**Background**
Fire and rescue teams search earthquake-damaged buildings before it is safe to send people in. They need a battery-powered tracked robot with two pairs of flippers, one pair at each end. Driven by radio, it crosses rubble, climbs stairs, and maps rooms with a tilting laser scanner and a fixed camera.

**Goals**
- Drive at 0.4 m/s or more on a floor.
- Climb stairs of up to 35 degrees, and stay put on them when power is cut or lost.
- Swing each pair of flippers from straight down to upright, and from level to upright within 6 s.
- Give 48 N m at each pair's pivot, so that the robot can raise itself on its flippers.
- Survive a drop off a step on to a flipper without damage to the drive.
- Tilt the scanner through 180 degrees.
- Search for 1.5 hours at a mean draw of 150 W.
- Charge with the battery in place, and allow a battery change while the robot stands on its tracks.
- Have an emergency stop that can be struck from above.

**Constraints**
- With the flippers stretched out level, it must lie on the rescue van's shelf, which is 1,000 mm long and 500 mm wide.
- Two people carry it up stairs: 30 kg ready to run.
- It carries units that the teams already own: a scanner (50 x 50 x 70 mm, 160 g, 5 V), a box computer (104 x 108 x 51 mm, 12 V), a wireless bridge (131 x 92 x 22 mm, 12 V) and a network camera (12 V).
- It works indoors, in dry dust and grit.
- Five robots are built a year. The works cost should stay below 25,000 euros each without the teams' units, and there is little money for tooling.

---

**Splitting one metre between body and flippers**

A 35-degree stair with 180 mm risers has a nosing every 314 mm along the slope. To keep two nosings under the tracks at all times I need 628 mm of contact. A main track that long would leave flippers of only 146 mm on a 1,000 mm shelf, so the flippers carry tracks of their own and lie in line with the main ones. I settle on 399 mm between the main axles and 253 mm from each pivot to its tip axle. With 40 mm of sprocket, chain and lug beyond each tip, that makes 985 mm, and about 900 mm of it touches the ground.

The flippers' length also sets their torque. My first weights come to about 32 kg, or 316 N; the robot comes out over 2 kg lighter, and I keep the higher load for the sums. Standing on all four tips, each pair carries 158 N at 253 mm, which is 40 N m. Flippers of 300 mm would ask 47 of the 48 N m and leave nothing.

Across the width I can put the flippers outside the main tracks or between them and the hull. Outside, each flipper's drive tube has to pass right through a main track. Inside, the tube is short and the main tracks stand wide, 446 mm apart. The price is that each main track hangs on overhung axles. I take the inside place. From the middle outward come 114 mm of hull, a 6 mm gap, a 72 mm flipper, 10 mm of gap and a 42 mm track: 244 mm, or 488 mm over both.

**Two shafts on one axis**

If a flipper pivots on the axis of its own root sprockets, its chains keep their length as it swings. So each corner has a 30 mm sleeve that carries the flipper, and a 15 mm axle through it that turns the tracks. The axle carries two sprockets for the flipper and two for the main track, all with 40 teeth, so all run at one speed. The main chains pass the drive on to the axle at the other end. One motor then moves three tracks, and two motors do the work of six.

The axle's bearings lie 108 mm apart, and the outer one carries 1.9 times the track's load. With the whole 316 N on one corner, the section at the flipper's keyway sees 316 x 92 / 259 = 112 MPa. A drop may multiply that by four, to 448 MPa, so the axle is 42CrMo4, which yields at about 750 MPa when quenched and tempered, and not C45. The keyway's notch isn't in that sum; its life under repeated drops has to be worked out.

On the stair the pull is 316 x sin 35 = 181 N, or 7.3 N m at the 40.5 mm pitch radius if one side does all the work. A 42 mm gearmotor gives 6 N m at 167 rpm. A chain from 17 to 24 teeth turns that into about 8 N m at 118 rpm, and at 254 mm a turn the robot runs at 0.50 m/s. The motor's spring-applied brake holds 0.2 x 43 x 24/17 = 12 N m at the axle.

For the tracks, a moulded belt would run quieter, but it needs a large mould for each of two lengths. Stock 04C chain with bent attachments needs none. Rubber lugs, 41 on a main track and 27 on a flipper, are clamped into sawn aluminium channels by tapped aluminium strips. Their small press moulds are the only moulding tools, and a torn lug is changed singly. The main tracks' middle axles drive nothing, so they and their sprockets are of aluminium. An idler on a jack screw tensions each main track; the flipper tips slide outward by up to 3 mm.

**Strong flippers that can let go**

The brief asks for pairs, so one drive per pair is enough. A drive for each flipper would add two motors and two worm sets, about 0.9 kg for each drive before housings, and the cost aim decides against it. A 32 mm gearmotor of 3.5 N m turns a worm and a 24-tooth bronze wheel. A cross shaft with 17-tooth pinions then drives a 34-tooth gear on each sleeve. Even with a friction of 0.2 the worm passes on 31 percent: 3.5 x 24 x 2 x 0.31 = 52 N m, less a few percent in the gears. At 160 rpm the flippers turn at 20 degrees a second.

A drop on to one flipper would put its shock into the worm's teeth. Between wheel and cross shaft I therefore set a dry friction washer, pressed by disc springs with 4.8 kN. It and the thrust washer that returns the force slip at 4,840 N x (0.3 x 21 + 0.08 x 10.3) mm = 34.5 N m, or 69 N m at the flippers. One pinion may see all of that. Its teeth then carry 2.7 kN, about 430 MPa at the root, so pinions and gears are of 42CrMo4, which bears about 600 there when tempered. An absolute encoder on the cross shaft still knows the angle after a slip. The shaft turns 420 degrees over the full swing, so the driver must remember which turn it is in.

**A hull for five a year**

At this volume I pay for machine time and not for tools. Two 8 mm side plates hold the flippers' outer bearings; bulkheads, keels and gear cases bolt between them, all milled from 6061. Castings would need patterns and would still have to be bored. The skins are laser-cut and folded 5052. Front and rear hold the same drive module, one turned half round, so most pieces serve both ends.

The battery stands in the middle bay on the belly plate, with the driver boards beside it so that the plate takes their heat. It holds 25.2 V x 10 Ah = 252 Wh. The drives draw 2 x 7.5 + 2 x 4 = 23 A at rating, behind a 40 A fuse. The stop button cuts the relay's coil and the drivers' enable wire separately; either alone lets the brakes close.

The scanner sits on a bent cradle on a smart servo at the nose. Its 160 g ask less than 0.1 N m of the servo's 1 N m. Camera and bridge share two uprights at the rear, and the computer sits on the clear lid. No cable enters a flipper. The scanner's leads hang in loops for the tilt, and the units' leads into the hull pass two grommets in the lid.

**Building and opening it**

Sleeves and gears go into the side plates first. The worm boxes and motors are built on the bulkheads, and both walls close on them. Axles, keels and nose bars follow, then flippers, main tracks, the belly plate with its boards, the decks and the lid. For a battery change, five screws and two eye bolts free the lid, the strap opens, and the pack lifts out.

**Check against the brief**

- Speed: met, 0.50 m/s.
- Stairs of 35 degrees: met on torque, 8 N m a side against 7.3 for one side alone. Nor does it tip: the lowest nosing lies at least 900 / 2 - 314 = 136 mm below the robot's middle, which allows a centre of mass 136 / tan 35 = 194 mm high, and the deck is at 108 mm. Grip is to be tested.
- Holding without power: met on torque, 12 N m from either brake against the same 7.3. It too depends on the grip.
- Swing: met, from 90 degrees down to 120 up; level to upright takes 4.5 s.
- 48 N m a pair: met by calculation up to a worm friction of 0.2. I estimate 405 MPa on the wheel's flanks, of 520 allowed; to be tested.
- Drop on to a flipper: to be tested, as is the slip setting.
- Scanner tilt: met, 180 degrees.
- Run time: met, 252 / 150 = 1.68 h with a new pack; an aged one may fall short, and must be replaced once it gives less than 150 x 1.5 = 225 Wh.
- Charging in place and battery change on the tracks: met, with a charge socket in the rear cover, though the computer lifts with the lid and several leads have to be unplugged first, which is slower than a hatch.
- Emergency stop: met, on the rear deck. Hung free, the bridge's network lead would pass about 10 mm above the button, so a clip holds it down on the deck, about 15 mm beside the head.
- Shelf: met, 985 x 488 mm, and 991 mm long with the flipper tips slid fully out.
- Mass: not shown yet. Hull 5, drives 8.5, main tracks 5.1, flippers 7.4, battery 1.5 and electronics 2 make 29.5 kg, and the leads and the parts on the boards add about 0.3. With steel middle axles, sprockets and strips, and with plain plates and beams, the same sum would be 32.2 kg. Aluminium saves 1.2 kg on the middle axles with their twelve sprockets and 1 kg on the strips that clamp the lugs; windows save 0.35 kg in the flipper plates and 0.2 kg in the main tracks' beams. With the limiter's full 69 N m on one flipper plate alone, its windows leave about 45 MPa. Aluminium teeth and threads wear faster in grit, so both have to be tested. All these weights are estimates and leave only 0.2 kg to spare, so the robot has to be weighed. If it is over 30 kg, the bulkheads must be lightened too.
- The teams' units: met, each has its mount and supply.
- Dust: to be tested. The bearings are sealed but the chains run open, small stones can enter by the flippers' windows, and the robot isn't weatherproof. If stones jam a chain, those windows must be covered.
- Cost: not costed, so the limit of 25,000 euros stays open; the milled pieces and bought units have to be priced for five robots before release. Shared flipper drives, stock chain, like end modules and the absence of large tools serve it.

design.py (build123d, millimetres) builds the pieces and their assembly, and ends with product, the parts list, where each made piece names the folder of its shop programs. Its other words: bodies: what moves as one, the first standing still; joins: how the copies of a body hold; joints: a tree, each at 0 in the pose drawn; couples: gears, screws, belts and cables; cables: drawn only; order: each copy with the way it comes from, and how far; show: about six seconds of the product at work; yearly: how many are made in a year; spec: the ratings, loads, sizes and flows of such a product; drives: what moves each axis; tools: tool points with their payload. Part 1 of 4:

FILE: design.py
"""Six-track rescue crawler: two main tracks, two pairs of flippers, a tilting laser scanner and a camera."""

import math
from collections import defaultdict

from build123d import *


# ---- Axes: x across to the robot's left, y to the rear, z up
WHEELBASE = 399  # leaves new main chains 0.3 of slack, which the idlers take up
AXLE_Z = 60
AXLE_Y = WHEELBASE / 2
FLIPPER_X = 156  # middle of a flipper
TRACK_X = 223  # middle of a main track
FLIPPER_SWING = (-90, 120)  # from level, up is positive
TILT_AT = (-208, 173)  # y, z of the scanner's axis

# ---- Fasteners
PITCH = {2: 0.4, 3: 0.5, 4: 0.7, 5: 0.8, 6: 1}
CLEAR = {2: 2.4, 3: 3.4, 4: 4.5, 5: 5.5, 6: 6.6}
SINK = {3: 6.8, 4: 9.1}  # countersinks for ISO 10642
CLINCH = {3: (4.2, 6.3, 1.5), 4: (5.4, 7.9, 2)}  # hole, body, height
BEARINGS = {  # bore, outside, width, inner ring
    "F688": (8, 16, 5, 10.6), "F6802": (15, 24, 5, 17.9), "6202": (15, 35, 11, 21.4), "6805": (25, 37, 7, 28.8),
    "6806": (30, 42, 7, 33.8), "6902": (15, 28, 7, 19.2), "7001": (12, 28, 8, 17.1), "7902": (15, 28, 7, 19.2)}
ANGULAR, RACE_SHOULDER = ("7001", "7902"), 1  # those with angular contact
FLANGES, FLANGE_ROOM = {"F688": (18, 1.1), "F6802": (26, 1.1)}, 0.5  # of the flanged bearings: diameter, thickness
SEAT_GRIP = 0.01  # a seat to M7 lies so far under its bearing, and a journal to m5 over it
KEYWAYS = {3: (1.8, 1.4), 4: (2.5, 1.8), 5: (3, 2.3), 6: (3.5, 2.8)}  # DIN 6885: depth in the shaft and in the hub
KEY_L, GEAR_KEY_L, LIMITER_KEY_L = 10, 14, 20
CIRCLIPS = {12: (1, 11.5, 3.3, 2.1), 15: (1, 14.3, 3.6, 2.2), 25: (1.2, 23.9, 4.4, 3), 30: (1.5, 28.6, 5, 3.5)}  # DIN 471: thickness, groove, lug, width
DOWEL_D, DOWEL_L, DOWEL_SLIP_D = 4, 16, 4.05
SPRING_PIN_D = 4  # ISO 8752; nominal diameter: that of the drilled hole
SPRING_PIN_L = 24  # length
SPRING_PIN_WALL = 0.8  # wall thickness
SPRING_PIN_CHAMFER = 0.75  # length of the tapered ends
SPRING_PIN_SLOT = 0.48  # slot width, fitted
AXLE_SHIM, WORM_SHIM = (21, 15, 1), (28, 22, 0.5)  # shim rings: outside, bore, thickness
WASHERS = {3: (7, 3.2, 0.5), 4: (9, 4.3, 0.8)}  # ISO 7089: outside, bore, thickness
THREAD_L, WALL_THREAD_L, POST_THREAD_L, EAR_THREAD_L = 9, 6.5, 8, 4.5
LEAD_IN, SLIP = 0.4, 0.05

# ---- Hull
HULL_L, HULL_W, HULL_BOTTOM, HULL_TOP = 474, 228, 22, 108
NOSE_CHAMFER = 25
SHEET, BEND_R = 2.5, 2.5
SEAM_Z, SEAM_GAP, END_GAP = (HULL_BOTTOM + HULL_TOP) / 2, 0.4, 0.3
FLOOR_Z, ROOF_Z = HULL_BOTTOM + SHEET, HULL_TOP - SHEET
WALL = 8
WALL_X = HULL_W / 2 - WALL  # inner face of a side plate
EDGE_X = WALL_X + 3  # line of the deck and floor screws
COVER_SCREWS_Y, LID_SCREW_Y, LID_EYE_Y = (127, 198), 78, -52
LOWER_SCREWS_Y, BELLY_SCREWS_Y, BELLY_L, BELLY_T = (85, *COVER_SCREWS_Y), (-55, 0, 55), 150, 4
NOSE_SCREWS_X, NOSE_SCREW_RISE = (-100, -30, 30, 100), 7.5
NOSE_BAR = (6, 26)
NOSE_BAR_Y = HULL_L / 2 - SHEET - NOSE_BAR[0] / 2
DECK_HOLES_X, REAR_HOLES_AT, DECK_HOLE_D, DECK_SCREWS_X = 58, [(24, 151), (59, 151)], 4, 40
LID_FRONT, LID_REAR, LID_T, LID_GAP = -104, 122, 3, 0.5
LID_Z = ROOF_Z + LID_T
BULKHEAD_Y, BULKHEAD_SCREWS_Z = AXLE_Y - 81, (46, 84)  # face toward the middle bay
BULKHEAD_U = AXLE_Y - BULKHEAD_Y - WALL  # u runs from an axle toward the middle, v upward from it
CHAIN_NOTCH_W, CHAIN_NOTCH_V = 14, 19  # open downward, so that the drive chain can sag

# ---- Chain 04C (ANSI 25) and sprockets
CHAIN_P, BUSH_D, PIN_D, PIN_L = 6.35, 3.3, 2.3, 7.9
LINK_H, LINK_T, INNER_W, LINK_GAP = 6, 0.75, 3.1, 0.1
TAB_H, TAB_HOLE_AT, TAB_REACH, TAB_W = 4.75, 7.15, 10.7, 5.6  # bent attachment A-1
LUG_EVERY = 4  # links
TOOTH_W, SEAT_R, HUB_L, HUB_NOSE = 2.8, 1.72, 10.5, 0.5
HUB_KEY_AT, HUB_SCREW_AT = 4, 5.2
TRACK_TEETH, TIP_TEETH, IDLER_TEETH, DRIVE_TEETH, MOTOR_TEETH = 40, 20, 11, 24, 17
TRACK_LINKS, FLIPPER_LINKS, DRIVE_LINKS = 166, 110, 54
TRACK_FIRST_LUG, FLIPPER_FIRST_LUG = 3, 2  # the connecting link lies just before it
LIGHT_HOLES, LIGHT_HOLE_D, LIGHT_HOLE_R = 10, 9, 28.5
AXLE_D, SMALL_AXLE_D, AXLE_PROUD, FLAT_DEPTH = 15, 8, 3, 0.5
SPROCKETS = {TRACK_TEETH: (AXLE_D, 28, 5), DRIVE_TEETH: (AXLE_D, 28, 5), MOTOR_TEETH: (12, 24, 4), TIP_TEETH: (SMALL_AXLE_D, 15, 0), IDLER_TEETH: (SMALL_AXLE_D, 15, 0)}  # bore, hub, key

# ---- Lugs
TRACK_LUG_L, FLIPPER_LUG_L = 42, 55
TRACK_GAUGE, FLIPPER_GAUGE = 33, 48  # between a track's two chains
CARRIER_W, CARRIER_H, CARRIER_T = 22, 7, 1.5
LUG_W, LUG_H, LUG_WALL, LUG_FLOOR, LUG_FOOT_R = 18.8, 13.25, 2.5, 1.4, 3
STRIP_W, STRIP_T, STRIP_SHORT = 11, 2, 1
COLLAR_D, COLLAR_H = 3 + STRIP_T, 1.2  # the strip's tapped collars bear on the carrier and squeeze the lug's floor by a seventh

# ---- Main track frame
BEAM_W, BEAM_H = TRACK_GAUGE - 2 * HUB_L, 32
BEAM_AXLES = [k * WHEELBASE / 4 for k in range(-2, 3)]
BEAM_WINDOWS, BEAM_WINDOW = [k * WHEELBASE / 8 for k in (-1, 1, 3)], (60, 16)  # the idler's guides take the front bay
IDLER_AT = (-150, 42)  # y, v
IDLER_BLOCK_L, IDLER_BLOCK_TOP, IDLER_LIFT = 26, 11, 1
GUIDE_D, GUIDE_PLAY, GUIDE_L, GUIDES_APART, GUIDE_DEPTH, GUIDE_LOCK_V = 5, 0.1, 55, 17, 14, 10
JACK_D, JACK_L, JACK_THREAD_L = 6, 45, 14  # lifts the idler 26 further, which takes up two pitches of chain

# ---- Flippers
PLATE_T, PLATE_ROOT_R, PLATE_TIP_R, PLATE_TIP_AT = 5, 40, 19, 253
PLATE_WINDOWS, PLATE_WINDOW_R = [(91, 74, 30), (179.5, 69, 16)], 6  # middle, length, width; they leave the rollers' flanges a face to run on
POST_D, POST_L = 7, 62
POST_PAIRS, ROLLER_AT, TIP_BAR_AT, TIP_BAR_SCREWS = [(45, 15), (136, 10)], (81, 171), 225, 8
ROLLER_D, ROLLER_FLANGE_D, ROLLER_FLANGE_T, ROLLER_PLAY = 11, 18, 1.5, 0.3
TIP_BAR_W, TIP_BAR_H = 10, 24
TIP_W, TIP_HEAD_R, TIP_TAIL_T, TIP_SCREWS, TIP_ADJUST = FLIPPER_GAUGE - 2 * HUB_L, 12, 8, 16, 3
SPACER_D, SPACER_L = 17.5, (POST_L - FLIPPER_GAUGE - TOOTH_W) / 2

# ---- Drive module, the same at both ends
SLEEVE_D, SLEEVE_BORE, SLEEVE_END_X, SLEEVE_SHOULDER, SPIGOT_D = 30, 18, 75.4, 33, 40
SPIGOT_END_X, SEAT_RELIEF = FLIPPER_X - (FLIPPER_GAUGE + TOOTH_W) / 2 - AXLE_SHIM[2], 0.5
FLANGE_D, FLANGE_T, FLANGE_PCD, FLANGE_SCREWS = 58, 5, 50, 6
PLATE_X = FLIPPER_X - POST_L / 2 - PLATE_T  # inner face of a flipper
STUB_END_X, KEEL_BEARING_X, DRIVE_CHAIN_X = 10, 13, 72  # a stub axle's bearings lie 108 apart: the 6202 takes 1.9 times the track's load
KEELS_X = {1: KEEL_BEARING_X + BEARINGS["6902"][2] - WALL, -1: -KEEL_BEARING_X - WALL}
NOSE_U = AXLE_Y - NOSE_BAR_Y + NOSE_BAR[0] / 2
KEEL_OUTLINE = [(NOSE_U, -8), (-17, -20), (8, -20), (19, -9), (19, 14), (BULKHEAD_U, 14), (BULKHEAD_U, 38), (-9, 38), (NOSE_U, 18)]
KEEL_THROAT_R, KEEL_NOSE_V, KEEL_TAIL_V, KEEPER_PCD = 10, (-2, 12), (20, 32), 35
MODULE, GEAR_TEETH, PINION_TEETH, GEAR_X, GEAR_W, BACKLASH = 1.5, 34, 17, 96, 14, 0.12
CASE_X, CASE_FLOOR = 79, 9
CASE_OUTLINE = [(-26, -10), (-2, -34), (54, -34), (64, -24), (64, 8), (32, 37), (-4, 37), (-26, 15)]
CASE_SCREWS, CASE_DOWELS, CASE_MOUTH = [(24, 30), (24, -28), (57, -18)], [(11, 32), (42, -28)], 2
CROSS_V = -5.5
CROSS_U = math.sqrt((MODULE * (GEAR_TEETH + PINION_TEETH) / 2) ** 2 - CROSS_V**2)
CROSS_AT = (CROSS_U, CROSS_V)
CROSS_D, CROSS_SEAT_D, CROSS_END_D, CROSS_END_X, CROSS_FLATS, CROSS_COLLAR = 14, 16, 12, 105.5, 12, (22, 2)  # one pinion's hexagon bears all the torque
CROSS_THREAD, CROSS_PITCH = (-18, -4), 1.5
CROSS_BUSH = (16, CROSS_D, 10)  # outside, bore, length
THRUST_WASHER = (30, CROSS_SEAT_D + 0.1, 1.5)  # ISO 6525: outside, bore, thickness; bears the limiter's springs between wheel hub and collar
WORM_X, WORM_MODULE, WORM_R, WHEEL_TEETH = 54, 2, 10, 24
WHEEL_R, WHEEL_D, WHEEL_W, WHEEL_L, WHEEL_BOSS_D = WORM_MODULE * WHEEL_TEETH / 2, 53, 14, 20, 40
WORM_V, WORM_LEAD = CROSS_V + WHEEL_R + WORM_R, round(math.pi * WORM_MODULE, 3)
WORM_L, WORM_RELIEF, WORM_NECK_D, WORM_COLLAR_D, WORM_FRONT_U, WORM_SOCKET, WORM_KEYWAY_L = 22, 8, 14.5, 18, 11, 16, 11.5
WORM_REAR_U = BULKHEAD_U - WORM_SHIM[2] - BEARINGS["7902"][2]  # the shim is picked to leave the worm no end play
WORM_GAP_W, WORM_SOCKET_D, RUN_OUT_D = 1.4, 8.2, 4  # the gap at the root; the motor's shaft floats in the socket and gives only torque
HUB_D, HUB_SHOULDER_D, HUB_END, HUB_FACE, HUB_FLANGE_T = BEARINGS["6805"][0], 28.5, 20, 25, 4  # along the shaft from the wheel's middle
HOUSING_HALF, HOUSING_LIP, HOUSING_FRONT_U, HOUSING_V, HOUSING_POCKET_D = WHEEL_L / 2 + BEARINGS["6805"][2], 1, 8.5, (-35, 45), 54
HOUSING_ROWS_V, HOUSING_SCREWS, HOUSING_GROOVE = (-29, 11), 24, (8, 1.5)  # the groove clears the servo stand's nuts
COVER_T, COVER_SPIGOT_L, COVER_BOSS_D, COVER_TOP_V, COVER_SCREW_R, COVER_SCREW_ANGLES = 3, 3, 42, 24, 31.5, (-140, 0, 140)
LIMITER_D, LIMITER_L, LIMITER_T, LIMITER_BOSS_D, FRICTION_BORE, FRICTION_T = 54, 22, 5, 32, 30, 2
# The limiter runs dry, outside the worm's grease. Its nut is set on the bench until it slips at 69 N m on the flippers:
# 4.8 kN at a friction of 0.3, of the 7.7 kN that the springs can give.
DISC_SPRING, SPRING_PAIRS, RING_NUT = (31.5, 16.3, 1.75, 2.13), 3, (26, 6)  # nested pairs DIN 2093 A in series, each spring set to 2.13 of its free 2.45; nut DIN 70852
ENCODER_X, ENCODER_RING, READER, READER_SCREWS, READER_GAP = -42, (32, 8), (20, 16), 12, 0.5
BULKHEAD_GROMMETS_AT = [(ENCODER_X, 19), (85, 31)]  # for the leads of reader and charge socket, and of the stop button
FLIPPER_MOTOR = dict(d=32, gear=45, can=72, boss=16, pcd=26, screw=3, shaft=8, out=24, key=3, key_at=13.5)
TRACK_MOTOR = dict(d=42, gear=56, can=71, boss=22, pcd=34, screw=4, shaft=12, out=28, key=4, key_at=21)
MOTOR_BRAKE_L, MOTOR_ENCODER_L = 16, 14
MOTOR_PLATE_X = DRIVE_CHAIN_X + HUB_KEY_AT - TRACK_MOTOR["key_at"]
MOTOR_V, MOTOR_PLATE_H, MOTOR_PLATE_L, MOTOR_PLATE_SCREWS, MOTOR_ADJUST = -12, 43, 43, 34, 1.5

# ---- Middle bay
BELLY_Z = HULL_BOTTOM + BELLY_T
PAD, PADS_AT, PAD_SQUEEZE = (60, 30, 5), [(0, -40), (0, 40)], 1.5
BATTERY, BATTERY_R, BATTERY_Z = (74, 130, 72), 4, BELLY_Z + PAD[2] - PAD_SQUEEZE
FENCE_H, FENCE = 20, [(x * 40.5, y * 45) for x in (-1, 1) for y in (-1, 1)] + [(x * 22, y * 68.5) for x in (-1, 1) for y in (-1, 1)]
STRAP_W, STRAP_T, STRAP_SCREWS, STRAP_TAB, STRAP_EYELET = 20, 1.5, 139, 5, (5.8, 2)
GROMMET_HOLE, STANDOFF_D, STANDOFF_L = 16, 4.2, 8
BOARD_T, BOARD_X, BOARD_Z, BOARD_INSET = 1.6, 75, HULL_BOTTOM + STANDOFF_L, 4
DRIVER, DRIVER_PITCH = (60, 48), 49
DRIVERS_AT = [(BOARD_X, k * DRIVER_PITCH) for k in (-1, 0, 1)] + [(-BOARD_X, DRIVER_PITCH)]
GAP_PAD, GAP_PAD_X = (14, 28, 5), -14  # leads a bridge's heat into the belly plate
POWER_BOARD, POWER_BOARD_AT = (60, 97), (-BOARD_X, -DRIVER_PITCH / 2)
DRIVER_PLUGS = {"supply": (11, -12), "motor": (2, 0), "encoder": (13, 20), "angle": (0, 20), "bus in": (26, 6), "bus out": (26, -6)}
POWER_PLUGS = {"battery": (-15, -35), "12 V": (-25, -22), "5 V": (-25, -12), "charge": (-25, -2), "amber": (-25, 8), "red": (-25, 18), "stop": (-25, 31), "bus in": (-1, 43), "bus out": (-14, 43)}
POWER_PLUGS |= {k: (16, 9 * k - 37) for k in range(4)}
XT30_PINS, XT60_PINS, FUSE_AT, FUSE_PEG_D = (5, 1.8), (7.2, 4.5), (2, -24), 2.4  # apart, hole
CONVERTER, CONVERTER_V = (24, 50, 18), 30  # one on each bulkhead
ATTITUDE_UNIT, ATTITUDE_AT = (30, 30, 13), (92, 26)  # y, v on the left side plate
EAR, EAR_T = 5, 2.5  # from a unit's body to its screw

# ---- Deck
COMPUTER, COMPUTER_AT, COMPUTER_TURN, COMPUTER_SCREWS = (104, 108, 51), (-55, -23), -9, 70
REEL_D, REEL_H, REEL_AT = 50, 13, (2, -31)
ROCKER, ROCKER_CUT, ROCKERS_AT = (20, 32), (17, 28.5), [(53.5, 78), (74.5, 78)]
LID_GROMMETS_AT = [(-25, 80), (-88, 98)]
COUPLER, COUPLER_AT = (10, 14, 7), (64, -50)
STOP_AT, STOP_HOLE = (-83, 142), 16.2
CHARGE_X, CHARGE_HOLE = 42, 16.2  # GX16 socket in the rear chamfer
SCANNER_X, SCANNER_W, SCANNER_BASE, SCANNER_H, SCANNER_DROP, SCANNER_SCREWS = -4.5, 50, 40, 70, 28, 40
HORN_X, HORN_T, HORN_PCD = 25.5, 3.5, 16
SERVO, SERVO_TOP = (31, 31, 46), 12  # x, y, z; its top above the axis
SERVO_SCREWS = 18
CRADLE_W, CRADLE_TOP = 48, 14
STAND_W, STAND_T, STAND_ARM_T, STAND_R, STAND_WEB_Y, STAND_FOOT_Y, STAND_SCREWS_Y = 30, 6, 4, 6.5, -169, -142, -152
UPRIGHT_W, UPRIGHT_H, UPRIGHT_FOOT, UPRIGHT_T, UPRIGHT_Y, UPRIGHTS_X = 60, 116, 38, 4, 205, (-7.5, 60)
UPRIGHT_HOLES, UPRIGHT_ROW_Z, UPRIGHT_BOLT_Z, UPRIGHT_CAMERA_Z, UPRIGHT_SMALL, FOOT_SCREWS, FOOT_ROW_Y = 29, 142.5, 206, 217, 47, 46, 183
CAMERA_X, CAMERA_Z, CAMERA_D, CAMERA_T, CAMERA_WINGS, CAMERA_WING_H = 20, 219, 82, 25, (-61, 48), 38
LENS_D, LENS_L, LENS_BARREL, LENS_RIBS, LENS_MOUNT = 52, 52, 34, 24, (37, 3)
BRIDGE, BRIDGE_AT = (131, 22, 92), (28.5, 120)  # x of its middle, z of its underside
AERIAL_Z, AERIAL_OUT, AERIAL_L, AERIAL_NUT = 197, 29, 82, (9, 3)
TIE, TIE_AT = (8.6, 6.6, 2.5), Location(Plane.YZ.offset(-51)) * Pos(173, 198)  # round the hank of the camera's lead
AERIAL_STUD = (6.35, 6)  # RP-SMA
LEAD_CLIP, LEAD_CLIP_AT = (8, 5, 8, 4), (-46, 146)  # x, y, z, bore; keeps the bridge's network lead off the stop button

ON_FLOOR = (Align.CENTER, Align.CENTER, Align.MIN)
HANGING = (Align.CENTER, Align.CENTER, Align.MAX)


# ---- Chain and gear geometry
def polar(r, degrees):
    return Vector(r * math.cos(math.radians(degrees)), r * math.sin(math.radians(degrees)))


def heading(v):
    return math.degrees(math.atan2(v.Y, v.X))


def pitch_radius(teeth):
    return CHAIN_P / 2 / math.sin(math.pi / teeth)


def sprocket_radius(teeth):
    return round(CHAIN_P * (0.6 + 1 / math.tan(math.pi / teeth)), 1) / 2


def centre_distance(big, small, links):
    span = links * CHAIN_P / 2
    for _ in range(20):
        lean = math.asin((pitch_radius(big) - pitch_radius(small)) / span)
        span = (links - (big + small) / 2 - (big - small) * lean / math.pi) * CHAIN_P / 2 / math.cos(lean)
    return span


def chain_loop(wheels, links, gap=90):
    """A chain that runs anticlockwise round wheels (x, y, teeth), the first with a tooth gap at the angle gap.
    Gives the place of each link, +y outward, and how far each wheel is turned from a gap at the top."""
    hubs = [(Vector(x, y), pitch_radius(n), n) for x, y, n in wheels]
    pairs = list(zip(hubs, hubs[1:] + hubs[:1]))
    normals = [heading(b - a) - math.degrees(math.acos((ra - rb) / (b - a).length)) for (a, ra, _), (b, rb, _) in pairs]
    runs = [(a + polar(ra, n), b + polar(rb, n)) for ((a, ra, _), (b, rb, _)), n in zip(pairs, normals)]
    lengths = [(b - a).length / CHAIN_P for a, b in runs]
    wraps = [(after - before) % 360 * pair[1][2] / 360 for before, after, pair in zip(normals, normals[1:] + normals[:1], pairs)]
    lengths[1] += links - sum(lengths) - sum(wraps)  # the upper run takes up the chain's tolerance
    along, pins, turns = round((gap - normals[0]) * hubs[0][2] / 360, 6) % 1, [], []
    for (start, end), length, wrap, normal, (_, (centre, r, teeth)) in zip(runs, lengths, wraps, normals, pairs):
        while along < length:
            pins.append(start + (end - start) * (along / length))
            along += 1
        along -= length
        turns.append((normal - 90 + (along + 0.5) * 360 / teeth) % (360 / teeth) - 180 / teeth)
        while along < wrap:
            pins.append(centre + polar(r, normal + along * 360 / teeth))
            along += 1
        along -= wrap
    pins = pins[:links]
    return [Location((p + q) / 2, (0, 0, heading(p - q))) for p, q in zip(pins, pins[1:] + pins[:1])], turns[-1:] + turns[:-1]


FLIPPER_L = centre_distance(TRACK_TEETH, TIP_TEETH, FLIPPER_LINKS)
DROOP = math.degrees(math.asin((pitch_radius(TRACK_TEETH) - pitch_radius(TIP_TEETH)) / FLIPPER_L))  # lays the lower run on the floor
MOTOR_U = math.sqrt(centre_distance(DRIVE_TEETH, MOTOR_TEETH, DRIVE_LINKS) ** 2 - MOTOR_V**2)
TRACK_LOOP, TRACK_TURNS = chain_loop([(-AXLE_Y, 0, TRACK_TEETH), (AXLE_Y, 0, TRACK_TEETH), (*IDLER_AT, IDLER_TEETH)], TRACK_LINKS)
FLIPPER_LOOP, FLIPPER_TURNS = chain_loop([(0, 0, TRACK_TEETH), (FLIPPER_L, 0, TIP_TEETH)], FLIPPER_LINKS, 90 + DROOP)
DRIVE_LOOP, DRIVE_TURNS = chain_loop([(0, 0, DRIVE_TEETH), (MOTOR_U, MOTOR_V, MOTOR_TEETH)], DRIVE_LINKS)
TRACK_LUGS = [TRACK_FIRST_LUG + k * LUG_EVERY for k in range(TRACK_LINKS // LUG_EVERY)]
FLIPPER_LUGS = [FLIPPER_FIRST_LUG + k * LUG_EVERY for k in range(FLIPPER_LINKS // LUG_EVERY)]
ROLLER_PAIRS = [(r, round((pitch_radius(TRACK_TEETH) - r * math.sin(math.radians(DROOP)) - (LINK_H + ROLLER_D) / 2 - 0.1) / math.cos(math.radians(DROOP)), 1)) for r in ROLLER_AT]


def both(pairs):
    return [(a, side * b) for a, b in pairs for side in (-1, 1)]


def grid(width, height, at=(0, 0)):
    return [(at[0] + x * width / 2, at[1] + y * height / 2) for x in (-1, 1) for y in (-1, 1)]


def circle_of(count, diameter, start=0, at=(0, 0)):
    return [(at[0] + (p := polar(diameter / 2, start + k * 360 / count)).X, at[1] + p.Y) for k in range(count)]


def board_holes(size, at=(0, 0)):
    return grid(size[0] - 2 * BOARD_INSET, size[1] - 2 * BOARD_INSET, at)


def ears(size, at=(0, 0)):
    return [(at[0], at[1] + side * (size[1] / 2 + EAR)) for side in (-1, 1)]


def facing(at, way):
    """A place on a face that looks along way."""
    return Location(Plane(at, z_dir=way))


def on_top(points, z):
    return [Pos(x, y, z) for x, y in points]


def beneath(points, z):
    return [Pos(x, y, z) * Rot(180, 0, 0) for x, y in points]


# ---- Features, cut into the piece that is being built from places on its faces
def drill(places, d, depth):
    with Locations(*places):
        Cylinder(d / 2, depth, align=HANGING, mode=Mode.SUBTRACT)


def tap(places, d, depth):
    """A blind thread; its drill goes three pitches deeper."""
    drill(places, d, depth)
    drill(places, d - PITCH[d], depth + 3 * PITCH[d])


def countersink(places, d, depth):
    drill(places, CLEAR[d], depth)
    with Locations(*places):
        Cone(CLEAR[d] / 2, SINK[d] / 2, (SINK[d] - CLEAR[d]) / 2, align=HANGING, mode=Mode.SUBTRACT)


def seat(places, d, depth):
    """A bore with its lead-in."""
    drill(places, d, depth)
    with Locations(*places):
        Cone(d / 2, d / 2 + LEAD_IN, LEAD_IN, align=HANGING, mode=Mode.SUBTRACT)


def flange_recess(places, code):
    """Sinks a bearing's flange, with a lead-in to the bore."""
    d, t = FLANGES[code]
    drill(places, d + FLANGE_ROOM, t)
    seat([place * Pos(0, 0, -t) for place in places], BEARINGS[code][1] - SEAT_GRIP, 1)


def shaft_keyways(d, key, length, stations):
    """Closed keyways on the +y side of a shaft along z."""
    with Locations(*[Location(Plane((0, d / 2 - KEYWAYS[key][0], z), x_dir=(0, 0, 1), z_dir=(0, 1, 0))) for z in stations]):
        add(make_key(key, length), mode=Mode.SUBTRACT)


def hub_keyway(bore, key, length=100):
    Box(key, bore / 2 + KEYWAYS[key][1], length, align=(Align.CENTER, Align.MIN, Align.CENTER), mode=Mode.SUBTRACT)


def half_section(points):
    """The half section (r, z) of a round piece, to be revolved about z."""
    with BuildSketch(Plane.XZ) as section:
        Polygon(*points, align=None)
    return section.sketch


def shaft_profile(steps, end):
    """(r, z) along a shaft whose steps are (diameter, from z), with a lead-in at both ends."""
    points = [p for (d, z), (_, to) in zip(steps, steps[1:] + [(0, end)]) for p in ((d / 2, z), (d / 2, to))]
    (r0, z0), (r1, z1) = points[0], points[-1]
    return [(r0 - LEAD_IN, z0), (r0, z0 + LEAD_IN), *points[1:-1], (r1, z1 - LEAD_IN), (r1 - LEAD_IN, z1)]


def solid_section(profile):
    return half_section([(0, profile[0][1]), *profile, (0, profile[-1][1])])


def bored_section(profile, bore):
    z0, z1, r = profile[0][1], profile[-1][1], bore / 2
    return half_section([(r, z0 + LEAD_IN), (r + LEAD_IN, z0), *profile, (r + LEAD_IN, z1), (r, z1 - LEAD_IN)])


def groove(d, z, way):
    """The steps of a circlip groove that starts at z and runs toward way."""
    t, bottom = CIRCLIPS[d][:2]
    low, high = sorted((z, z + way * (t + 0.1)))
    return [(bottom, low), (d, high)]


def bent_section(line, plane):
    """The section of a bent sheet whose middle follows line."""
    with BuildSketch(plane) as section:
        with BuildLine() as middle:
            FilletPolyline(*line, radius=BEND_R + SHEET / 2)
        trace(middle.line, line_width=SHEET)
    return section.sketch


def gear_outline(teeth):
    """Involute teeth of 20 degrees, one of them centred on +y."""
    r, pressure = MODULE * teeth / 2, math.radians(20)
    base, root, tip = r * math.cos(pressure), r - 1.25 * MODULE, r + MODULE

    def half(at):
        roll = math.acos(min(base / at, 1))
        return math.degrees(math.pi / 2 / teeth - BACKLASH / 2 / r + math.tan(pressure) - pressure - math.tan(roll) + roll)

    radii = [base + (tip - base) * (k / 4) ** 1.5 for k in range(5)]
    with BuildSketch() as outline:
        with BuildLine():
            for k in range(teeth):
                middle = 90 + k * 360 / teeth
                for side in (-1, 1):
                    Line(polar(root, middle + side * half(base)), polar(base, middle + side * half(base)))
                    Spline(*[polar(at, middle + side * half(at)) for at in radii])
                ThreePointArc(*[polar(tip, middle + side * half(tip)) for side in (-1, 0, 1)])
                ThreePointArc(polar(root, middle + half(base)), polar(root, middle + 180 / teeth), polar(root, middle + 360 / teeth - half(base)))
        make_face()
    return outline.sketch


def sprocket_outline(teeth):
    """Teeth to ISO 606, with a gap centred on +y."""
    r, tip, flank, span = pitch_radius(teeth), sprocket_radius(teeth), 0.12 * BUSH_D * (teeth + 2), 65 - 45 / teeth
    end, centre = (Vector(r, 0) + polar(reach, 180 - span) for reach in (SEAT_R, SEAT_R + flank))
    corner = polar(tip, heading(centre) - math.degrees(math.acos((centre.length**2 + tip**2 - flank**2) / (2 * centre.length * tip))))
    bulge = centre + ((end + corner) / 2 - centre).normalized() * flank
    with BuildSketch() as outline:
        with BuildLine():
            for k in range(teeth):
                middle = 90 + k * 360 / teeth
                left, right = ([polar(p.length, middle + side * heading(p)) for p in (end, bulge, corner)] for side in (1, -1))
                ThreePointArc(right[0], polar(r - SEAT_R, middle), left[0])
                ThreePointArc(*left)
                ThreePointArc(*right)
                ThreePointArc(left[2], polar(tip, middle + 180 / teeth), polar(tip, middle + 360 / teeth - heading(corner)))
        make_face()
    return outline.sketch


def tapered_outline(root_r, tip_r, length):
    lean = 90 - math.degrees(math.asin((root_r - tip_r) / length))
    tip = Vector(length, 0)
    with BuildSketch() as outline:
        with BuildLine():
            ThreePointArc(polar(root_r, lean), (-root_r, 0), polar(root_r, -lean))
            ThreePointArc(tip + polar(tip_r, lean), (length + tip_r, 0), tip + polar(tip_r, -lean))
            for side in (-1, 1):
                Line(polar(root_r, side * lean), tip + polar(tip_r, side * lean))
        make_face()
    return outline.sketch


# ---- Hull
def hull_corner(inset):
    """(|y|, z) of the upper chamfer's two ends, inset from the skin."""
    slide = inset * math.tan(math.radians(22.5))
    return [(HULL_L / 2 - inset, HULL_TOP - NOSE_CHAMFER - slide), (HULL_L / 2 - NOSE_CHAMFER - slide, HULL_TOP - inset)]


def cover_line(end):
    """Middle line (y, z) of the front (-1) or rear (1) cover, from the lid to the seam."""
    nose, deck = hull_corner(SHEET / 2)
    edge = LID_REAR + LID_GAP if end > 0 else LID_FRONT - LID_GAP
    return [(edge, deck[1]), (end * deck[0], deck[1]), (end * nose[0], nose[1]), (end * nose[0], SEAM_Z + SEAM_GAP / 2)]


LOWER_LINE = [(-BELLY_L / 2 - SEAM_GAP, HULL_BOTTOM + SHEET / 2)] + [(y, 2 * SEAM_Z - z) for y, z in cover_line(-1)[1:]]
BELLY_SCREWS = [(x * EDGE_X, y) for x in (-1, 1) for y in BELLY_SCREWS_Y]
LID_SCREWS = grid(2 * EDGE_X, 2 * LID_SCREW_Y) + [(EDGE_X, -LID_EYE_Y)]
LID_EYES = [(side * EDGE_X, side * LID_EYE_Y) for side in (-1, 1)]
SERVO_X = HORN_X + HORN_T + SERVO[0] / 2
SERVO_FOOT_Z = TILT_AT[1] + SERVO_TOP - SERVO[2]
STAND_SCREWS = [(SERVO_X + side * SERVO_SCREWS / 2, STAND_SCREWS_Y) for side in (-1, 1)]
UPRIGHT_SCREWS = [(x + side * FOOT_SCREWS / 2, FOOT_ROW_Y) for x in UPRIGHTS_X for side in (-1, 1)]
ON_COMPUTER = Pos(*COMPUTER_AT, LID_Z) * Rot(0, 0, COMPUTER_TURN)
COMPUTER_FEET = [((p := (ON_COMPUTER * Pos(x, y)).position).X, p.Y) for x, y in grid(COMPUTER_SCREWS, COMPUTER_SCREWS)]
WALL_THREADS = [facing((y, ROOF_Z - AXLE_Z, EDGE_X - WALL_X), (0, 1, 0)) for y in [end * y for end in (-1, 1) for y in (*COVER_SCREWS_Y, LID_SCREW_Y, LID_EYE_Y)]]
WALL_THREADS += [facing((y, FLOOR_Z - AXLE_Z, EDGE_X - WALL_X), (0, -1, 0)) for y in [end * y for end in (-1, 1) for y in LOWER_SCREWS_Y] + [*BELLY_SCREWS_Y]]
ATTITUDE_ON_WALL = Pos(*ATTITUDE_AT) * Rot(180, 0, 90)
ATTITUDE_THREADS = [ATTITUDE_ON_WALL * p for p in on_top(ears(ATTITUDE_UNIT), 0)]
CONVERTER_THREADS = [(y, CONVERTER_V) for _, y in ears(CONVERTER)]
NOSE_KEEL_SCREWS = [(x + WALL / 2, AXLE_Z + v - SEAM_Z) for x in KEELS_X.values() for v in KEEL_NOSE_V]
BULKHEAD_KEEL_SCREWS = [(x + WALL / 2, v) for x in KEELS_X.values() for v in KEEL_TAIL_V]
BULKHEAD_HOUSING_SCREWS = [p for v in HOUSING_ROWS_V for p in circle_of(2, HOUSING_SCREWS, 0, (WORM_X, v))]
WALL_BULKHEAD_SCREWS = [(end * (BULKHEAD_Y + WALL / 2), z - AXLE_Z) for end in (-1, 1) for z in BULKHEAD_SCREWS_Z]
BOARD_POSTS = [p for at in DRIVERS_AT for p in board_holes(DRIVER, at)] + board_holes(POWER_BOARD, POWER_BOARD_AT)
CHARGE_AT = Pos(CHARGE_X, (HULL_L - NOSE_CHAMFER) / 2, HULL_TOP - NOSE_CHAMFER / 2) * Rot(-45, 0, 0)
NOSE_BAR_THREADS = [facing((side * WALL_X, 0, 0), (side, 0, 0)) for side in (-1, 1)]
BULKHEAD_THREADS = [facing((side * WALL_X, z - AXLE_Z, WALL / 2), (side, 0, 0)) for side in (-1, 1) for z in BULKHEAD_SCREWS_Z]
DECK_THREADS = [facing((side * DECK_SCREWS_X, ROOF_Z - AXLE_Z, WALL / 2), (0, 1, 0)) for side in (-1, 1)]
DECK_SCREWS = on_top([(side * DECK_SCREWS_X, -BULKHEAD_Y - WALL / 2) for side in (-1, 1)], HULL_TOP)
DECK_HOLES = on_top([(side * DECK_HOLES_X, -COVER_SCREWS_Y[1]) for side in (-1, 1)], HULL_TOP)


def cover_screws(end):
    return on_top([(x * EDGE_X, end * y) for x in (-1, 1) for y in COVER_SCREWS_Y], HULL_TOP)


def nose_screws(end, row):
    return [facing((x, end * HULL_L / 2, SEAM_Z + row * NOSE_SCREW_RISE), (0, end, 0)) for x in NOSE_SCREWS_X]


LOWER_SCREWS = beneath([(x * EDGE_X, -y) for x in (-1, 1) for y in LOWER_SCREWS_Y], HULL_BOTTOM) + nose_screws(-1, -1)


def make_side_plate():
    """x along the hull, y up from the axles, z outward."""
    corners = [(end * (y - END_GAP), SEAM_Z + up * (z - SEAM_Z) - AXLE_Z) for end, up in ((1, 1), (-1, 1), (-1, -1), (1, -1)) for y, z in hull_corner(SHEET)[:: end * up]]
    _, bearing_d, bearing_w, _ = BEARINGS["6806"]
    axles = [(-AXLE_Y, 0), (AXLE_Y, 0)]
    with BuildPart() as plate:
        with BuildSketch() as outline:
            Polygon(*corners, align=None)
            fillet(outline.vertices(), BEND_R + 1)
        extrude(amount=WALL)
        seat(on_top(axles, WALL), bearing_d - SEAT_GRIP, bearing_w)
        drill(on_top(axles, WALL), bearing_d - 4, WALL)
        for end in (-1, 1):
            countersink(on_top([(end * (AXLE_Y - u), v) for u, v in CASE_SCREWS], WALL), 4, WALL)
            drill(on_top([(end * (AXLE_Y - u), v) for u, v in CASE_DOWELS], WALL), DOWEL_D, WALL)
            drill([Pos(end * NOSE_BAR_Y, SEAM_Z - AXLE_Z, WALL)], CLEAR[3], WALL)
        drill(on_top(WALL_BULKHEAD_SCREWS, WALL), CLEAR[4], WALL)
        tap(WALL_THREADS, 3, WALL_THREAD_L)
        tap(ATTITUDE_THREADS, 3, EAR_THREAD_L)
    return plate.part


def make_lower_cover():
    with BuildPart() as cover:
        extrude(bent_section(LOWER_LINE, Plane.YZ), amount=HULL_W / 2, both=True)
        countersink(LOWER_SCREWS, 3, SHEET)
    return cover.part


def make_belly_plate():
    """Carries the battery and the boards."""
    with BuildPart() as plate:
        Box(HULL_W, BELLY_L, BELLY_T, align=ON_FLOOR)
        with Locations(*[(side * HULL_W / 2, 0, SHEET) for side in (-1, 1)]):
            Box(2 * (WALL + END_GAP), BELLY_L, BELLY_T, align=ON_FLOOR, mode=Mode.SUBTRACT)
        countersink(beneath(BELLY_SCREWS + FENCE, 0), 3, BELLY_T)
        drill(beneath(BOARD_POSTS, 0), STANDOFF_D, BELLY_T)
        drill(beneath(circle_of(2, STRAP_SCREWS, 90), 0), 3, BELLY_T)
    return plate.part


def make_front_cover():
    with BuildPart() as cover:
        extrude(bent_section(cover_line(-1), Plane.YZ), amount=HULL_W / 2, both=True)
        countersink(cover_screws(-1) + DECK_SCREWS + nose_screws(-1, 1), 3, SHEET)
        drill(DECK_HOLES, DECK_HOLE_D, SHEET)
        drill(on_top(STAND_SCREWS, HULL_TOP), CLINCH[3][0], SHEET)
    return cover.part


def make_rear_cover():
    with BuildPart() as cover:
        extrude(bent_section(cover_line(1), Plane.YZ), amount=HULL_W / 2, both=True)
        countersink(cover_screws(1) + nose_screws(1, 1), 3, SHEET)
        drill(on_top(UPRIGHT_SCREWS, HULL_TOP), CLINCH[4][0], SHEET)
        drill([Pos(*STOP_AT, HULL_TOP)], STOP_HOLE, SHEET)
        drill(on_top(REAR_HOLES_AT, HULL_TOP), DECK_HOLE_D, SHEET)
        drill([CHARGE_AT], CHARGE_HOLE, SHEET)
    return cover.part


def make_lid():
    with BuildPart() as lid:
        with BuildSketch() as flat:
            with Locations((0, (LID_FRONT + LID_REAR) / 2)):
                RectangleRounded(HULL_W, LID_REAR - LID_FRONT, 1.5)
            with Locations(*LID_SCREWS, *LID_EYES, *COMPUTER_FEET):
                Circle(2, mode=Mode.SUBTRACT)  # play for the acrylic to grow
            with Locations(*ROCKERS_AT):
                Rectangle(*ROCKER_CUT, mode=Mode.SUBTRACT)
            with Locations(*LID_GROMMETS_AT):
                Circle(GROMMET_HOLE / 2, mode=Mode.SUBTRACT)
        extrude(amount=LID_T)
    return lid.part


def make_nose_bar():
    """Backs the seam of an end face."""
    t, h = NOSE_BAR
    with BuildPart() as bar:
        Box(2 * WALL_X, h, t)
        drill(on_top(both([(x, NOSE_SCREW_RISE) for x in NOSE_SCREWS_X]), t / 2), 3, t)
        countersink(on_top(NOSE_KEEL_SCREWS, t / 2), 4, t)
        tap(NOSE_BAR_THREADS, 3, THREAD_L)
    return bar.part


def make_bulkhead():
    """x across, y up from the axle, z from the middle bay to the end bay."""
    worm, height = (WORM_X, WORM_V), ROOF_Z - FLOOR_Z
    with BuildPart() as bulkhead:
        with BuildSketch():
            with Locations((0, SEAM_Z - AXLE_Z)):
                Rectangle(2 * WALL_X, height)
            with Locations((-DRIVE_CHAIN_X, CHAIN_NOTCH_V - height / 2)):
                RectangleRounded(CHAIN_NOTCH_W, height, 4.5, mode=Mode.SUBTRACT)
        extrude(amount=WALL)
        drill([Pos(*worm, WALL)], FLIPPER_MOTOR["boss"], WALL)
        drill(on_top(BULKHEAD_GROMMETS_AT, WALL), GROMMET_HOLE, WALL)
        countersink(on_top(circle_of(4, FLIPPER_MOTOR["pcd"], 45, worm), WALL), 3, WALL)
        drill(on_top(BULKHEAD_HOUSING_SCREWS, WALL), CLEAR[4], WALL)
        drill(on_top([(WORM_X, v) for v in HOUSING_ROWS_V], WALL), DOWEL_D, WALL)
        drill(on_top(circle_of(2, MOTOR_PLATE_SCREWS, 90, (-MOTOR_PLATE_X - WALL / 2, MOTOR_V)), WALL), CLEAR[4], WALL)
        drill(on_top(circle_of(2, READER_SCREWS, 0, (ENCODER_X, CROSS_V)), WALL), CLEAR[3], WALL)
        drill(on_top(CONVERTER_THREADS, WALL), 3, WALL)
        countersink(beneath(BULKHEAD_KEEL_SCREWS, 0), 4, WALL)
        tap(BULKHEAD_THREADS, 4, THREAD_L)
        tap(DECK_THREADS, 3, WALL_THREAD_L)
    return bulkhead.part


KEEPERS = circle_of(2, KEEPER_PCD, 60)
KEEL_THREADS = [facing((u, v, WALL / 2), (way, 0, 0)) for u, rows, way in ((NOSE_U, KEEL_NOSE_V, -1), (BULKHEAD_U, KEEL_TAIL_V, 1)) for v in rows]


def make_keel():
    """Holds a stub axle's inner end, and reaches from the nose bar over the cross shaft to the bulkhead."""
    _, d, w, _ = BEARINGS["6902"]
    with BuildPart() as keel:
        with BuildSketch() as outline:
            Polygon(*KEEL_OUTLINE, align=None)
            fillet(outline.vertices().sort_by_distance(KEEL_OUTLINE[4])[0], KEEL_THROAT_R)
        extrude(amount=WALL)
        seat([Pos(0, 0, WALL)], d - SEAT_GRIP, w)
        drill([Pos(0, 0, WALL)], d - 4, WALL)
        drill(on_top(KEEPERS, WALL), 4, WALL)
        tap(KEEL_THREADS, 4, THREAD_L)
    return keel.part


# ---- Flipper drive
def make_gear_case(hand):
    """Stands on the side plate round gear and pinion; x toward the middle for hand 1, z outward."""
    height, cross = WALL_X - CASE_X, (hand * CROSS_U, CROSS_V)
    with BuildPart() as case:
        with BuildSketch() as outline:
            Polygon(*[(hand * u, v) for u, v in CASE_OUTLINE[::hand]], align=None)
            fillet(outline.vertices(), 5)
        extrude(amount=height)
        with BuildSketch(Plane.XY.offset(CASE_FLOOR)):
            Circle(MODULE * (GEAR_TEETH + 2) / 2 + 1.5)
            with Locations(cross):
                Circle(MODULE * (PINION_TEETH + 2) / 2 + 1.5)
            with Locations((hand * (CASE_MOUTH - height), 0)):
                Rectangle(2 * height, 4 * height)
        extrude(amount=height, mode=Mode.SUBTRACT)
        _, d, w, _ = BEARINGS["6806"]
        seat(beneath([(0, 0)], 0), d - SEAT_GRIP, w)
        drill(beneath([(0, 0)], 0), d - 4, CASE_FLOOR)
        seat(beneath([cross], 0), CROSS_BUSH[0] - SEAT_GRIP, CASE_FLOOR)
        tap(on_top([(hand * u, v) for u, v in CASE_SCREWS], height), 4, THREAD_L)
        drill(on_top([(hand * u, v) for u, v in CASE_DOWELS], height), DOWEL_SLIP_D, height)
    return case.part


def make_gear_case_left():
    return make_gear_case(1)


def make_gear_case_right():
    return make_gear_case(-1)


SLEEVE_PROFILE = shaft_profile([(SLEEVE_D, SLEEVE_END_X), *groove(SLEEVE_D, CASE_X, -1), (SLEEVE_SHOULDER, HULL_W / 2), (FLANGE_D, PLATE_X - FLANGE_T), (SPIGOT_D, PLATE_X)], SPIGOT_END_X)


def make_sleeve():
    """Carries a flipper, and the stub axle's outer bearing; z is the distance from the robot's middle."""
    _, bearing_d, bearing_w, _ = BEARINGS["6202"]
    with BuildPart() as sleeve:
        revolve(bored_section(SLEEVE_PROFILE, SLEEVE_BORE))
        seat([Pos(0, 0, SPIGOT_END_X)], bearing_d - SEAT_GRIP, bearing_w)
        drill([Pos(0, 0, SPIGOT_END_X)], bearing_d - 6, bearing_w + SEAT_RELIEF)
        drill(on_top(circle_of(FLANGE_SCREWS, FLANGE_PCD, 90), PLATE_X), 5, FLANGE_T)
        shaft_keyways(SLEEVE_D, 6, GEAR_KEY_L, [GEAR_X])
    return sleeve.part


def blank_profile(r, width, nose_d, before, after):
    """A wheel about z = 0 with a nose before and after it that bears on a bearing's inner ring."""
    w = width / 2
    return [(nose_d / 2, -w - before), (nose_d / 2, -w)] * (before > 0) + [(r, -w), (r, w)] + [(nose_d / 2, w), (nose_d / 2, w + after)] * (after > 0)


GEAR_PROFILE = blank_profile(MODULE * (GEAR_TEETH + 2) / 2, GEAR_W, SLEEVE_SHOULDER + 1, GEAR_X - GEAR_W / 2 - CASE_X - BEARINGS["6806"][2], HULL_W / 2 - BEARINGS["6806"][2] - GEAR_X - GEAR_W / 2)
PINION_PROFILE = blank_profile(MODULE * (PINION_TEETH + 2) / 2, GEAR_W, 0, 0, 0)


def make_spur_gear(profile, teeth, bore):
    with BuildPart() as gear:
        revolve(bored_section(profile, bore))
        extrude(gear_outline(teeth), amount=GEAR_W, both=True, mode=Mode.INTERSECT)
    return gear.part


def make_flipper_gear():
    with BuildPart() as gear:
        add(make_spur_gear(GEAR_PROFILE, GEAR_TEETH, SLEEVE_D))
        hub_keyway(SLEEVE_D, 6)
    return gear.part


def make_pinion():
    with BuildPart() as pinion:
        add(make_spur_gear(PINION_PROFILE, PINION_TEETH, CROSS_FLATS))
        with BuildSketch():
            RegularPolygon(CROSS_FLATS / 2 + SLIP / 2, 6, major_radius=False)
        extrude(amount=GEAR_W, both=True, mode=Mode.SUBTRACT)
    return pinion.part


def worm_gap(h):
    """The gap that the worm's hob leaves in the wheel, in the plane h from its middle; it is centred on +y."""
    slope, rise, apart = math.tan(math.radians(20)), WORM_LEAD / 2 / math.pi, WHEEL_R + WORM_R
    top, crest, root = (WORM_R - 1.4 * WORM_MODULE, *(math.sqrt((WORM_R + k * WORM_MODULE) ** 2 - h**2) for k in (1.1, 1.25)))

    def touch(y, side):
        """Where the point of the hob's flank at y from its axis meets the wheel."""
        r = math.hypot(y, h)
        along = side * (WORM_LEAD / 4 + BACKLASH / 2 - (r - WORM_R) * slope) - rise * math.atan2(h, y)
        reach = (y - WORM_R) / (side * slope * y / r - rise * h / r**2)
        return Vector(reach, apart - y).rotate(Axis.Z, math.degrees((reach - along) / WHEEL_R))

    flanks = [[touch(top + (crest - top) * k / 4, side) for k in range(5)] for side in (-1, 1)]
    with BuildSketch(Plane.XY.offset(h)) as gap:
        with BuildLine():
            for flank in flanks:
                Spline(*flank)
            Line(flanks[0][0], flanks[1][0])
            Polyline(flanks[0][-1], *[polar(apart - root, heading(flank[-1])) for flank in flanks], flanks[1][-1])
        make_face()
    return gap.sketch


def make_worm_wheel():
    """Bought, hobbed with a throat, so that it meets the worm along lines."""
    r, boss, nose, w, end = WHEEL_D / 2, WHEEL_BOSS_D / 2, HUB_SHOULDER_D / 2, WHEEL_W / 2, WHEEL_L / 2
    side = [(r, w), (boss, w), (boss, end - HUB_NOSE), (nose, end - HUB_NOSE), (nose, end)]
    gap = loft([worm_gap((w + 0.2) * k / 2) for k in range(-2, 3)])
    with BuildPart() as wheel:
        revolve(bored_section([(at, -z) for at, z in side[::-1]] + side, HUB_D))
        Torus(WHEEL_R + WORM_R, WORM_R - WORM_MODULE, mode=Mode.SUBTRACT)
        with PolarLocations(0, WHEEL_TEETH):
            add(gap, mode=Mode.SUBTRACT)
        hub_keyway(HUB_D, 5)
    return wheel.part


WORM_END = WORM_REAR_U + BEARINGS["7902"][2] - END_GAP - CROSS_U
WORM_PROFILE = shaft_profile(
    [(BEARINGS["7001"][0] + SEAT_GRIP, WORM_FRONT_U + END_GAP - CROSS_U), (WORM_NECK_D, WORM_FRONT_U + BEARINGS["7001"][2] - CROSS_U), (2 * (WORM_R + WORM_MODULE), -WORM_L / 2),
     (WORM_NECK_D, WORM_L / 2), (WORM_COLLAR_D, WORM_L / 2 + WORM_RELIEF), (BEARINGS["7902"][0] + SEAT_GRIP, WORM_REAR_U - CROSS_U)], WORM_END)
WORM_RUN_OUT = facing((0, WORM_COLLAR_D / 2, WORM_END - WORM_KEYWAY_L), (0, 1, 0))


def make_worm():
    """Single start, right hand; a gap lies on +x at z = 0."""
    root, out = WORM_R - 1.25 * WORM_MODULE, WORM_R + WORM_MODULE + 0.2
    wide = WORM_GAP_W / 2 + (out - root) * math.tan(math.radians(20))
    section = half_section([(root, -WORM_GAP_W / 2), (out, -wide), (out, wide), (root, WORM_GAP_W / 2)])
    turn = sweep(section, Helix(WORM_LEAD, WORM_LEAD, WORM_R), is_frenet=True)
    with BuildPart() as worm:
        revolve(solid_section(WORM_PROFILE))
        for k in range(-2, 3):
            add(Pos(0, 0, (k - 0.5) * WORM_LEAD) * Rot(0, 0, 180) * turn, mode=Mode.SUBTRACT)
        seat([Pos(0, 0, WORM_END)], WORM_SOCKET_D, WORM_SOCKET)
        with Locations((0, 0, WORM_END)):
            hub_keyway(FLIPPER_MOTOR["shaft"], FLIPPER_MOTOR["key"], 2 * WORM_KEYWAY_L)
        drill([WORM_RUN_OUT], RUN_OUT_D, WORM_COLLAR_D / 2)  # the keyway's chips fall out here
    return worm.part


COVER_SCREWS = [tuple(Vector(CROSS_AT) + polar(COVER_SCREW_R, angle))[:2] for angle in COVER_SCREW_ANGLES]
HOUSING_THREADS = [facing((BULKHEAD_U, v, x - WORM_X), (1, 0, 0)) for x, v in BULKHEAD_HOUSING_SCREWS]
HOUSING_DOWELS = [facing((BULKHEAD_U, v, 0), (1, 0, 0)) for v in HOUSING_ROWS_V]

def make_worm_housing():
    """A closed box, packed with polyglycol gear grease NLGI 00; x toward the middle, y up from the axle, z outward from the worm."""
    _, hub_seat, _, _ = BEARINGS["6805"]
    _, worm_seat, _, _ = BEARINGS["7001"]
    (bottom, top), width = HOUSING_V, 2 * HOUSING_HALF + HOUSING_LIP
    wheel, worm = beneath([CROSS_AT], -HOUSING_HALF), [facing((BULKHEAD_U, WORM_V, 0), (1, 0, 0))]
    with BuildPart() as housing:
        with Locations((HOUSING_FRONT_U, bottom, -HOUSING_HALF)):
            Box(BULKHEAD_U - HOUSING_FRONT_U, top - bottom, width, align=Align.MIN)
        with Locations((AXLE_Y + STAND_SCREWS_Y, top)):
            Box(HOUSING_GROOVE[0], 2 * HOUSING_GROOVE[1], 2 * width, mode=Mode.SUBTRACT)
        seat(wheel, HOUSING_POCKET_D, HOUSING_HALF + WHEEL_L / 2)
        seat(beneath([CROSS_AT], WHEEL_L / 2), hub_seat - SEAT_GRIP, HOUSING_HALF - WHEEL_L / 2)
        drill(wheel, hub_seat - 2, width)
        seat(worm, worm_seat, BULKHEAD_U - WORM_FRONT_U)
        drill(worm, worm_seat - 4, BULKHEAD_U - HOUSING_FRONT_U)  # an anvil backs the 7001's inner ring through it, and the bearing's seals shut it
        tap(HOUSING_THREADS, 4, THREAD_L)
        drill(HOUSING_DOWELS, DOWEL_SLIP_D, DOWEL_L - WALL + 1)
        tap(beneath(COVER_SCREWS, -HOUSING_HALF), 3, WALL_THREAD_L)
    return housing.part


def make_worm_cover():
    """Its flange lies on z = 0, its spigot and bearing above."""
    _, d, w, _ = BEARINGS["6805"]
    with BuildPart() as cover:
        with BuildSketch():
            with Locations((HOUSING_FRONT_U, HOUSING_V[0])):
                RectangleRounded(BULKHEAD_U - END_GAP - HOUSING_FRONT_U, COVER_TOP_V - HOUSING_V[0], 3, align=Align.MIN)
        extrude(amount=-COVER_T)
        with Locations(CROSS_AT):
            Cylinder((HOUSING_POCKET_D - SLIP) / 2, COVER_SPIGOT_L, align=ON_FLOOR)
            Cylinder(COVER_BOSS_D / 2, w, align=ON_FLOOR)
        seat([Pos(*CROSS_AT, w)], d - SEAT_GRIP, w)
        drill([Pos(*CROSS_AT, 0)], d - 2, COVER_T)
        drill(on_top(COVER_SCREWS, 0), CLEAR[3], COVER_T)
    return cover.part


HUB_PROFILE = shaft_profile(
    [(FRICTION_BORE - 0.4, -HUB_FACE - FRICTION_T / 2), (LIMITER_D, -HUB_FACE), (HUB_SHOULDER_D, HUB_FLANGE_T - HUB_FACE), (HUB_D, -HOUSING_HALF), *groove(HUB_D, HOUSING_HALF, 1)], HUB_END)


def make_wheel_hub():
    """The worm box's hollow shaft. Its flange drives the friction washer; it turns on the cross shaft when the limiter slips."""
    with BuildPart() as hub:
        revolve(bored_section(HUB_PROFILE, CROSS_SEAT_D + SLIP))
        shaft_keyways(HUB_D, 5, LIMITER_KEY_L, [0])
    return hub.part


PINION_END_X, LIMITER_X = GEAR_X + GEAR_W / 2, WORM_X - HUB_FACE - FRICTION_T
LIMITER_KEY_AT = LIMITER_X - LIMITER_KEY_L / 2 - 0.5
COLLAR_X = WORM_X + HUB_END + THRUST_WASHER[2]
CROSS_PROFILE = shaft_profile(
    [(CROSS_END_D, -CROSS_END_X), groove(CROSS_END_D, -PINION_END_X, -1)[0], (CROSS_D - SLIP, -PINION_END_X), (CROSS_SEAT_D, CROSS_THREAD[0]), (CROSS_COLLAR[0], COLLAR_X),
     (CROSS_D - SLIP, COLLAR_X + CROSS_COLLAR[1]), *groove(CROSS_END_D, PINION_END_X, 1)], CROSS_END_X)


def make_cross_shaft():
    with BuildPart() as shaft:
        revolve(solid_section(CROSS_PROFILE))
        with BuildSketch(Plane.XY.offset(-GEAR_X), Plane.XY.offset(GEAR_X)):
            Circle(CROSS_D)
            RegularPolygon(CROSS_FLATS / 2, 6, major_radius=False, mode=Mode.SUBTRACT)
        extrude(amount=GEAR_W / 2, both=True, mode=Mode.SUBTRACT)
        shaft_keyways(CROSS_SEAT_D, 5, LIMITER_KEY_L, [LIMITER_KEY_AT])
    return shaft.part


LIMITER_PROFILE = shaft_profile([(LIMITER_D, 0), (LIMITER_BOSS_D, LIMITER_T)], LIMITER_L)


def make_limiter_plate():
    with BuildPart() as plate:
        revolve(bored_section(LIMITER_PROFILE, CROSS_SEAT_D + SLIP))
        hub_keyway(CROSS_SEAT_D, 5)
    return plate.part


def make_ring(outside, bore, height):
    with BuildPart() as ring:
        with BuildSketch():
            Circle(outside / 2)
            Circle(bore / 2, mode=Mode.SUBTRACT)
        extrude(amount=height)
    return ring.part


def make_friction_washer():
    return make_ring(LIMITER_D, FRICTION_BORE, FRICTION_T)


# ---- Track drive
MOTOR_ON_PLATE = MOTOR_U - (AXLE_Y - BULKHEAD_Y)
MOTOR_PLATE_THREADS = [facing((0, side * MOTOR_PLATE_SCREWS / 2, WALL / 2), (-1, 0, 0)) for side in (-1, 1)]


def make_motor_plate():
    """x runs from the bulkhead."""
    with BuildPart() as plate:
        with BuildSketch():
            Rectangle(MOTOR_PLATE_L, MOTOR_PLATE_H, align=(Align.MIN, Align.CENTER))
            with Locations((MOTOR_ON_PLATE, 0)):
                SlotCenterToCenter(2 * MOTOR_ADJUST, TRACK_MOTOR["boss"] + 0.2, mode=Mode.SUBTRACT)
                with Locations(*circle_of(4, TRACK_MOTOR["pcd"], 45)):
                    SlotCenterToCenter(2 * MOTOR_ADJUST, CLEAR[4], mode=Mode.SUBTRACT)
        extrude(amount=WALL)
        tap(MOTOR_PLATE_THREADS, 4, THREAD_L)
    return plate.part


def sprocket_profile(teeth):
    """The blank: teeth about z = 0, thinned toward their tips, and the hub along +z with a nose for the bearing's inner ring."""
    bore, hub, _ = SPROCKETS[teeth]
    tip, w, thin, nose = sprocket_radius(teeth), TOOTH_W / 2, 0.6, bore / 2 + 1.3
    return [(tip - CHAIN_P / 2, -w), (tip, thin - w), (tip, w - thin), (tip - CHAIN_P / 2, w), (hub / 2, w), (hub / 2, HUB_L - HUB_NOSE), (nose, HUB_L - HUB_NOSE), (nose, HUB_L)]


def make_sprocket(teeth, holes=0):
    bore, hub, key = SPROCKETS[teeth]
    with BuildPart() as sprocket:
        revolve(bored_section(sprocket_profile(teeth), bore))
        extrude(sprocket_outline(teeth), amount=HUB_L + 1, both=True, mode=Mode.INTERSECT)
        if holes:
            drill(on_top(circle_of(holes, 2 * LIGHT_HOLE_R, 90 + 180 / holes), TOOTH_W / 2), LIGHT_HOLE_D, TOOTH_W)
        if key:
            hub_keyway(bore, key)
        drill([facing((0, hub / 2, HUB_SCREW_AT), (0, 1, 0))], 4 if key else 3, hub / 2)  # set screw, on the key or flat
    return sprocket.part


def make_track_sprocket():
    return make_sprocket(TRACK_TEETH, LIGHT_HOLES)


def make_middle_sprocket():
    """A track sprocket of aluminium; it carries the chain and drives nothing."""
    return make_track_sprocket()


def cross_holes(d, stations):
    """Places on the +x side of a shaft or hub along z."""
    return [facing((d / 2, 0, z), (1, 0, 0)) for z in stations]


def make_end_sprocket():
    """A track sprocket that is pinned to its stub axle; each pair holds the beam between them."""
    hub = SPROCKETS[TRACK_TEETH][1]
    with BuildPart() as sprocket:
        add(make_track_sprocket())
        drill(cross_holes(hub, [HUB_SCREW_AT]), SPRING_PIN_D, hub)
    return sprocket.part


def make_drive_sprocket():
    return make_sprocket(DRIVE_TEETH)


def make_motor_sprocket():
    return make_sprocket(MOTOR_TEETH)


def make_tip_sprocket():
    return make_sprocket(TIP_TEETH)


def make_idler_sprocket():
    return make_sprocket(IDLER_TEETH)


AXLE_HALF = TRACK_GAUGE / 2 + TOOTH_W / 2 + AXLE_PROUD
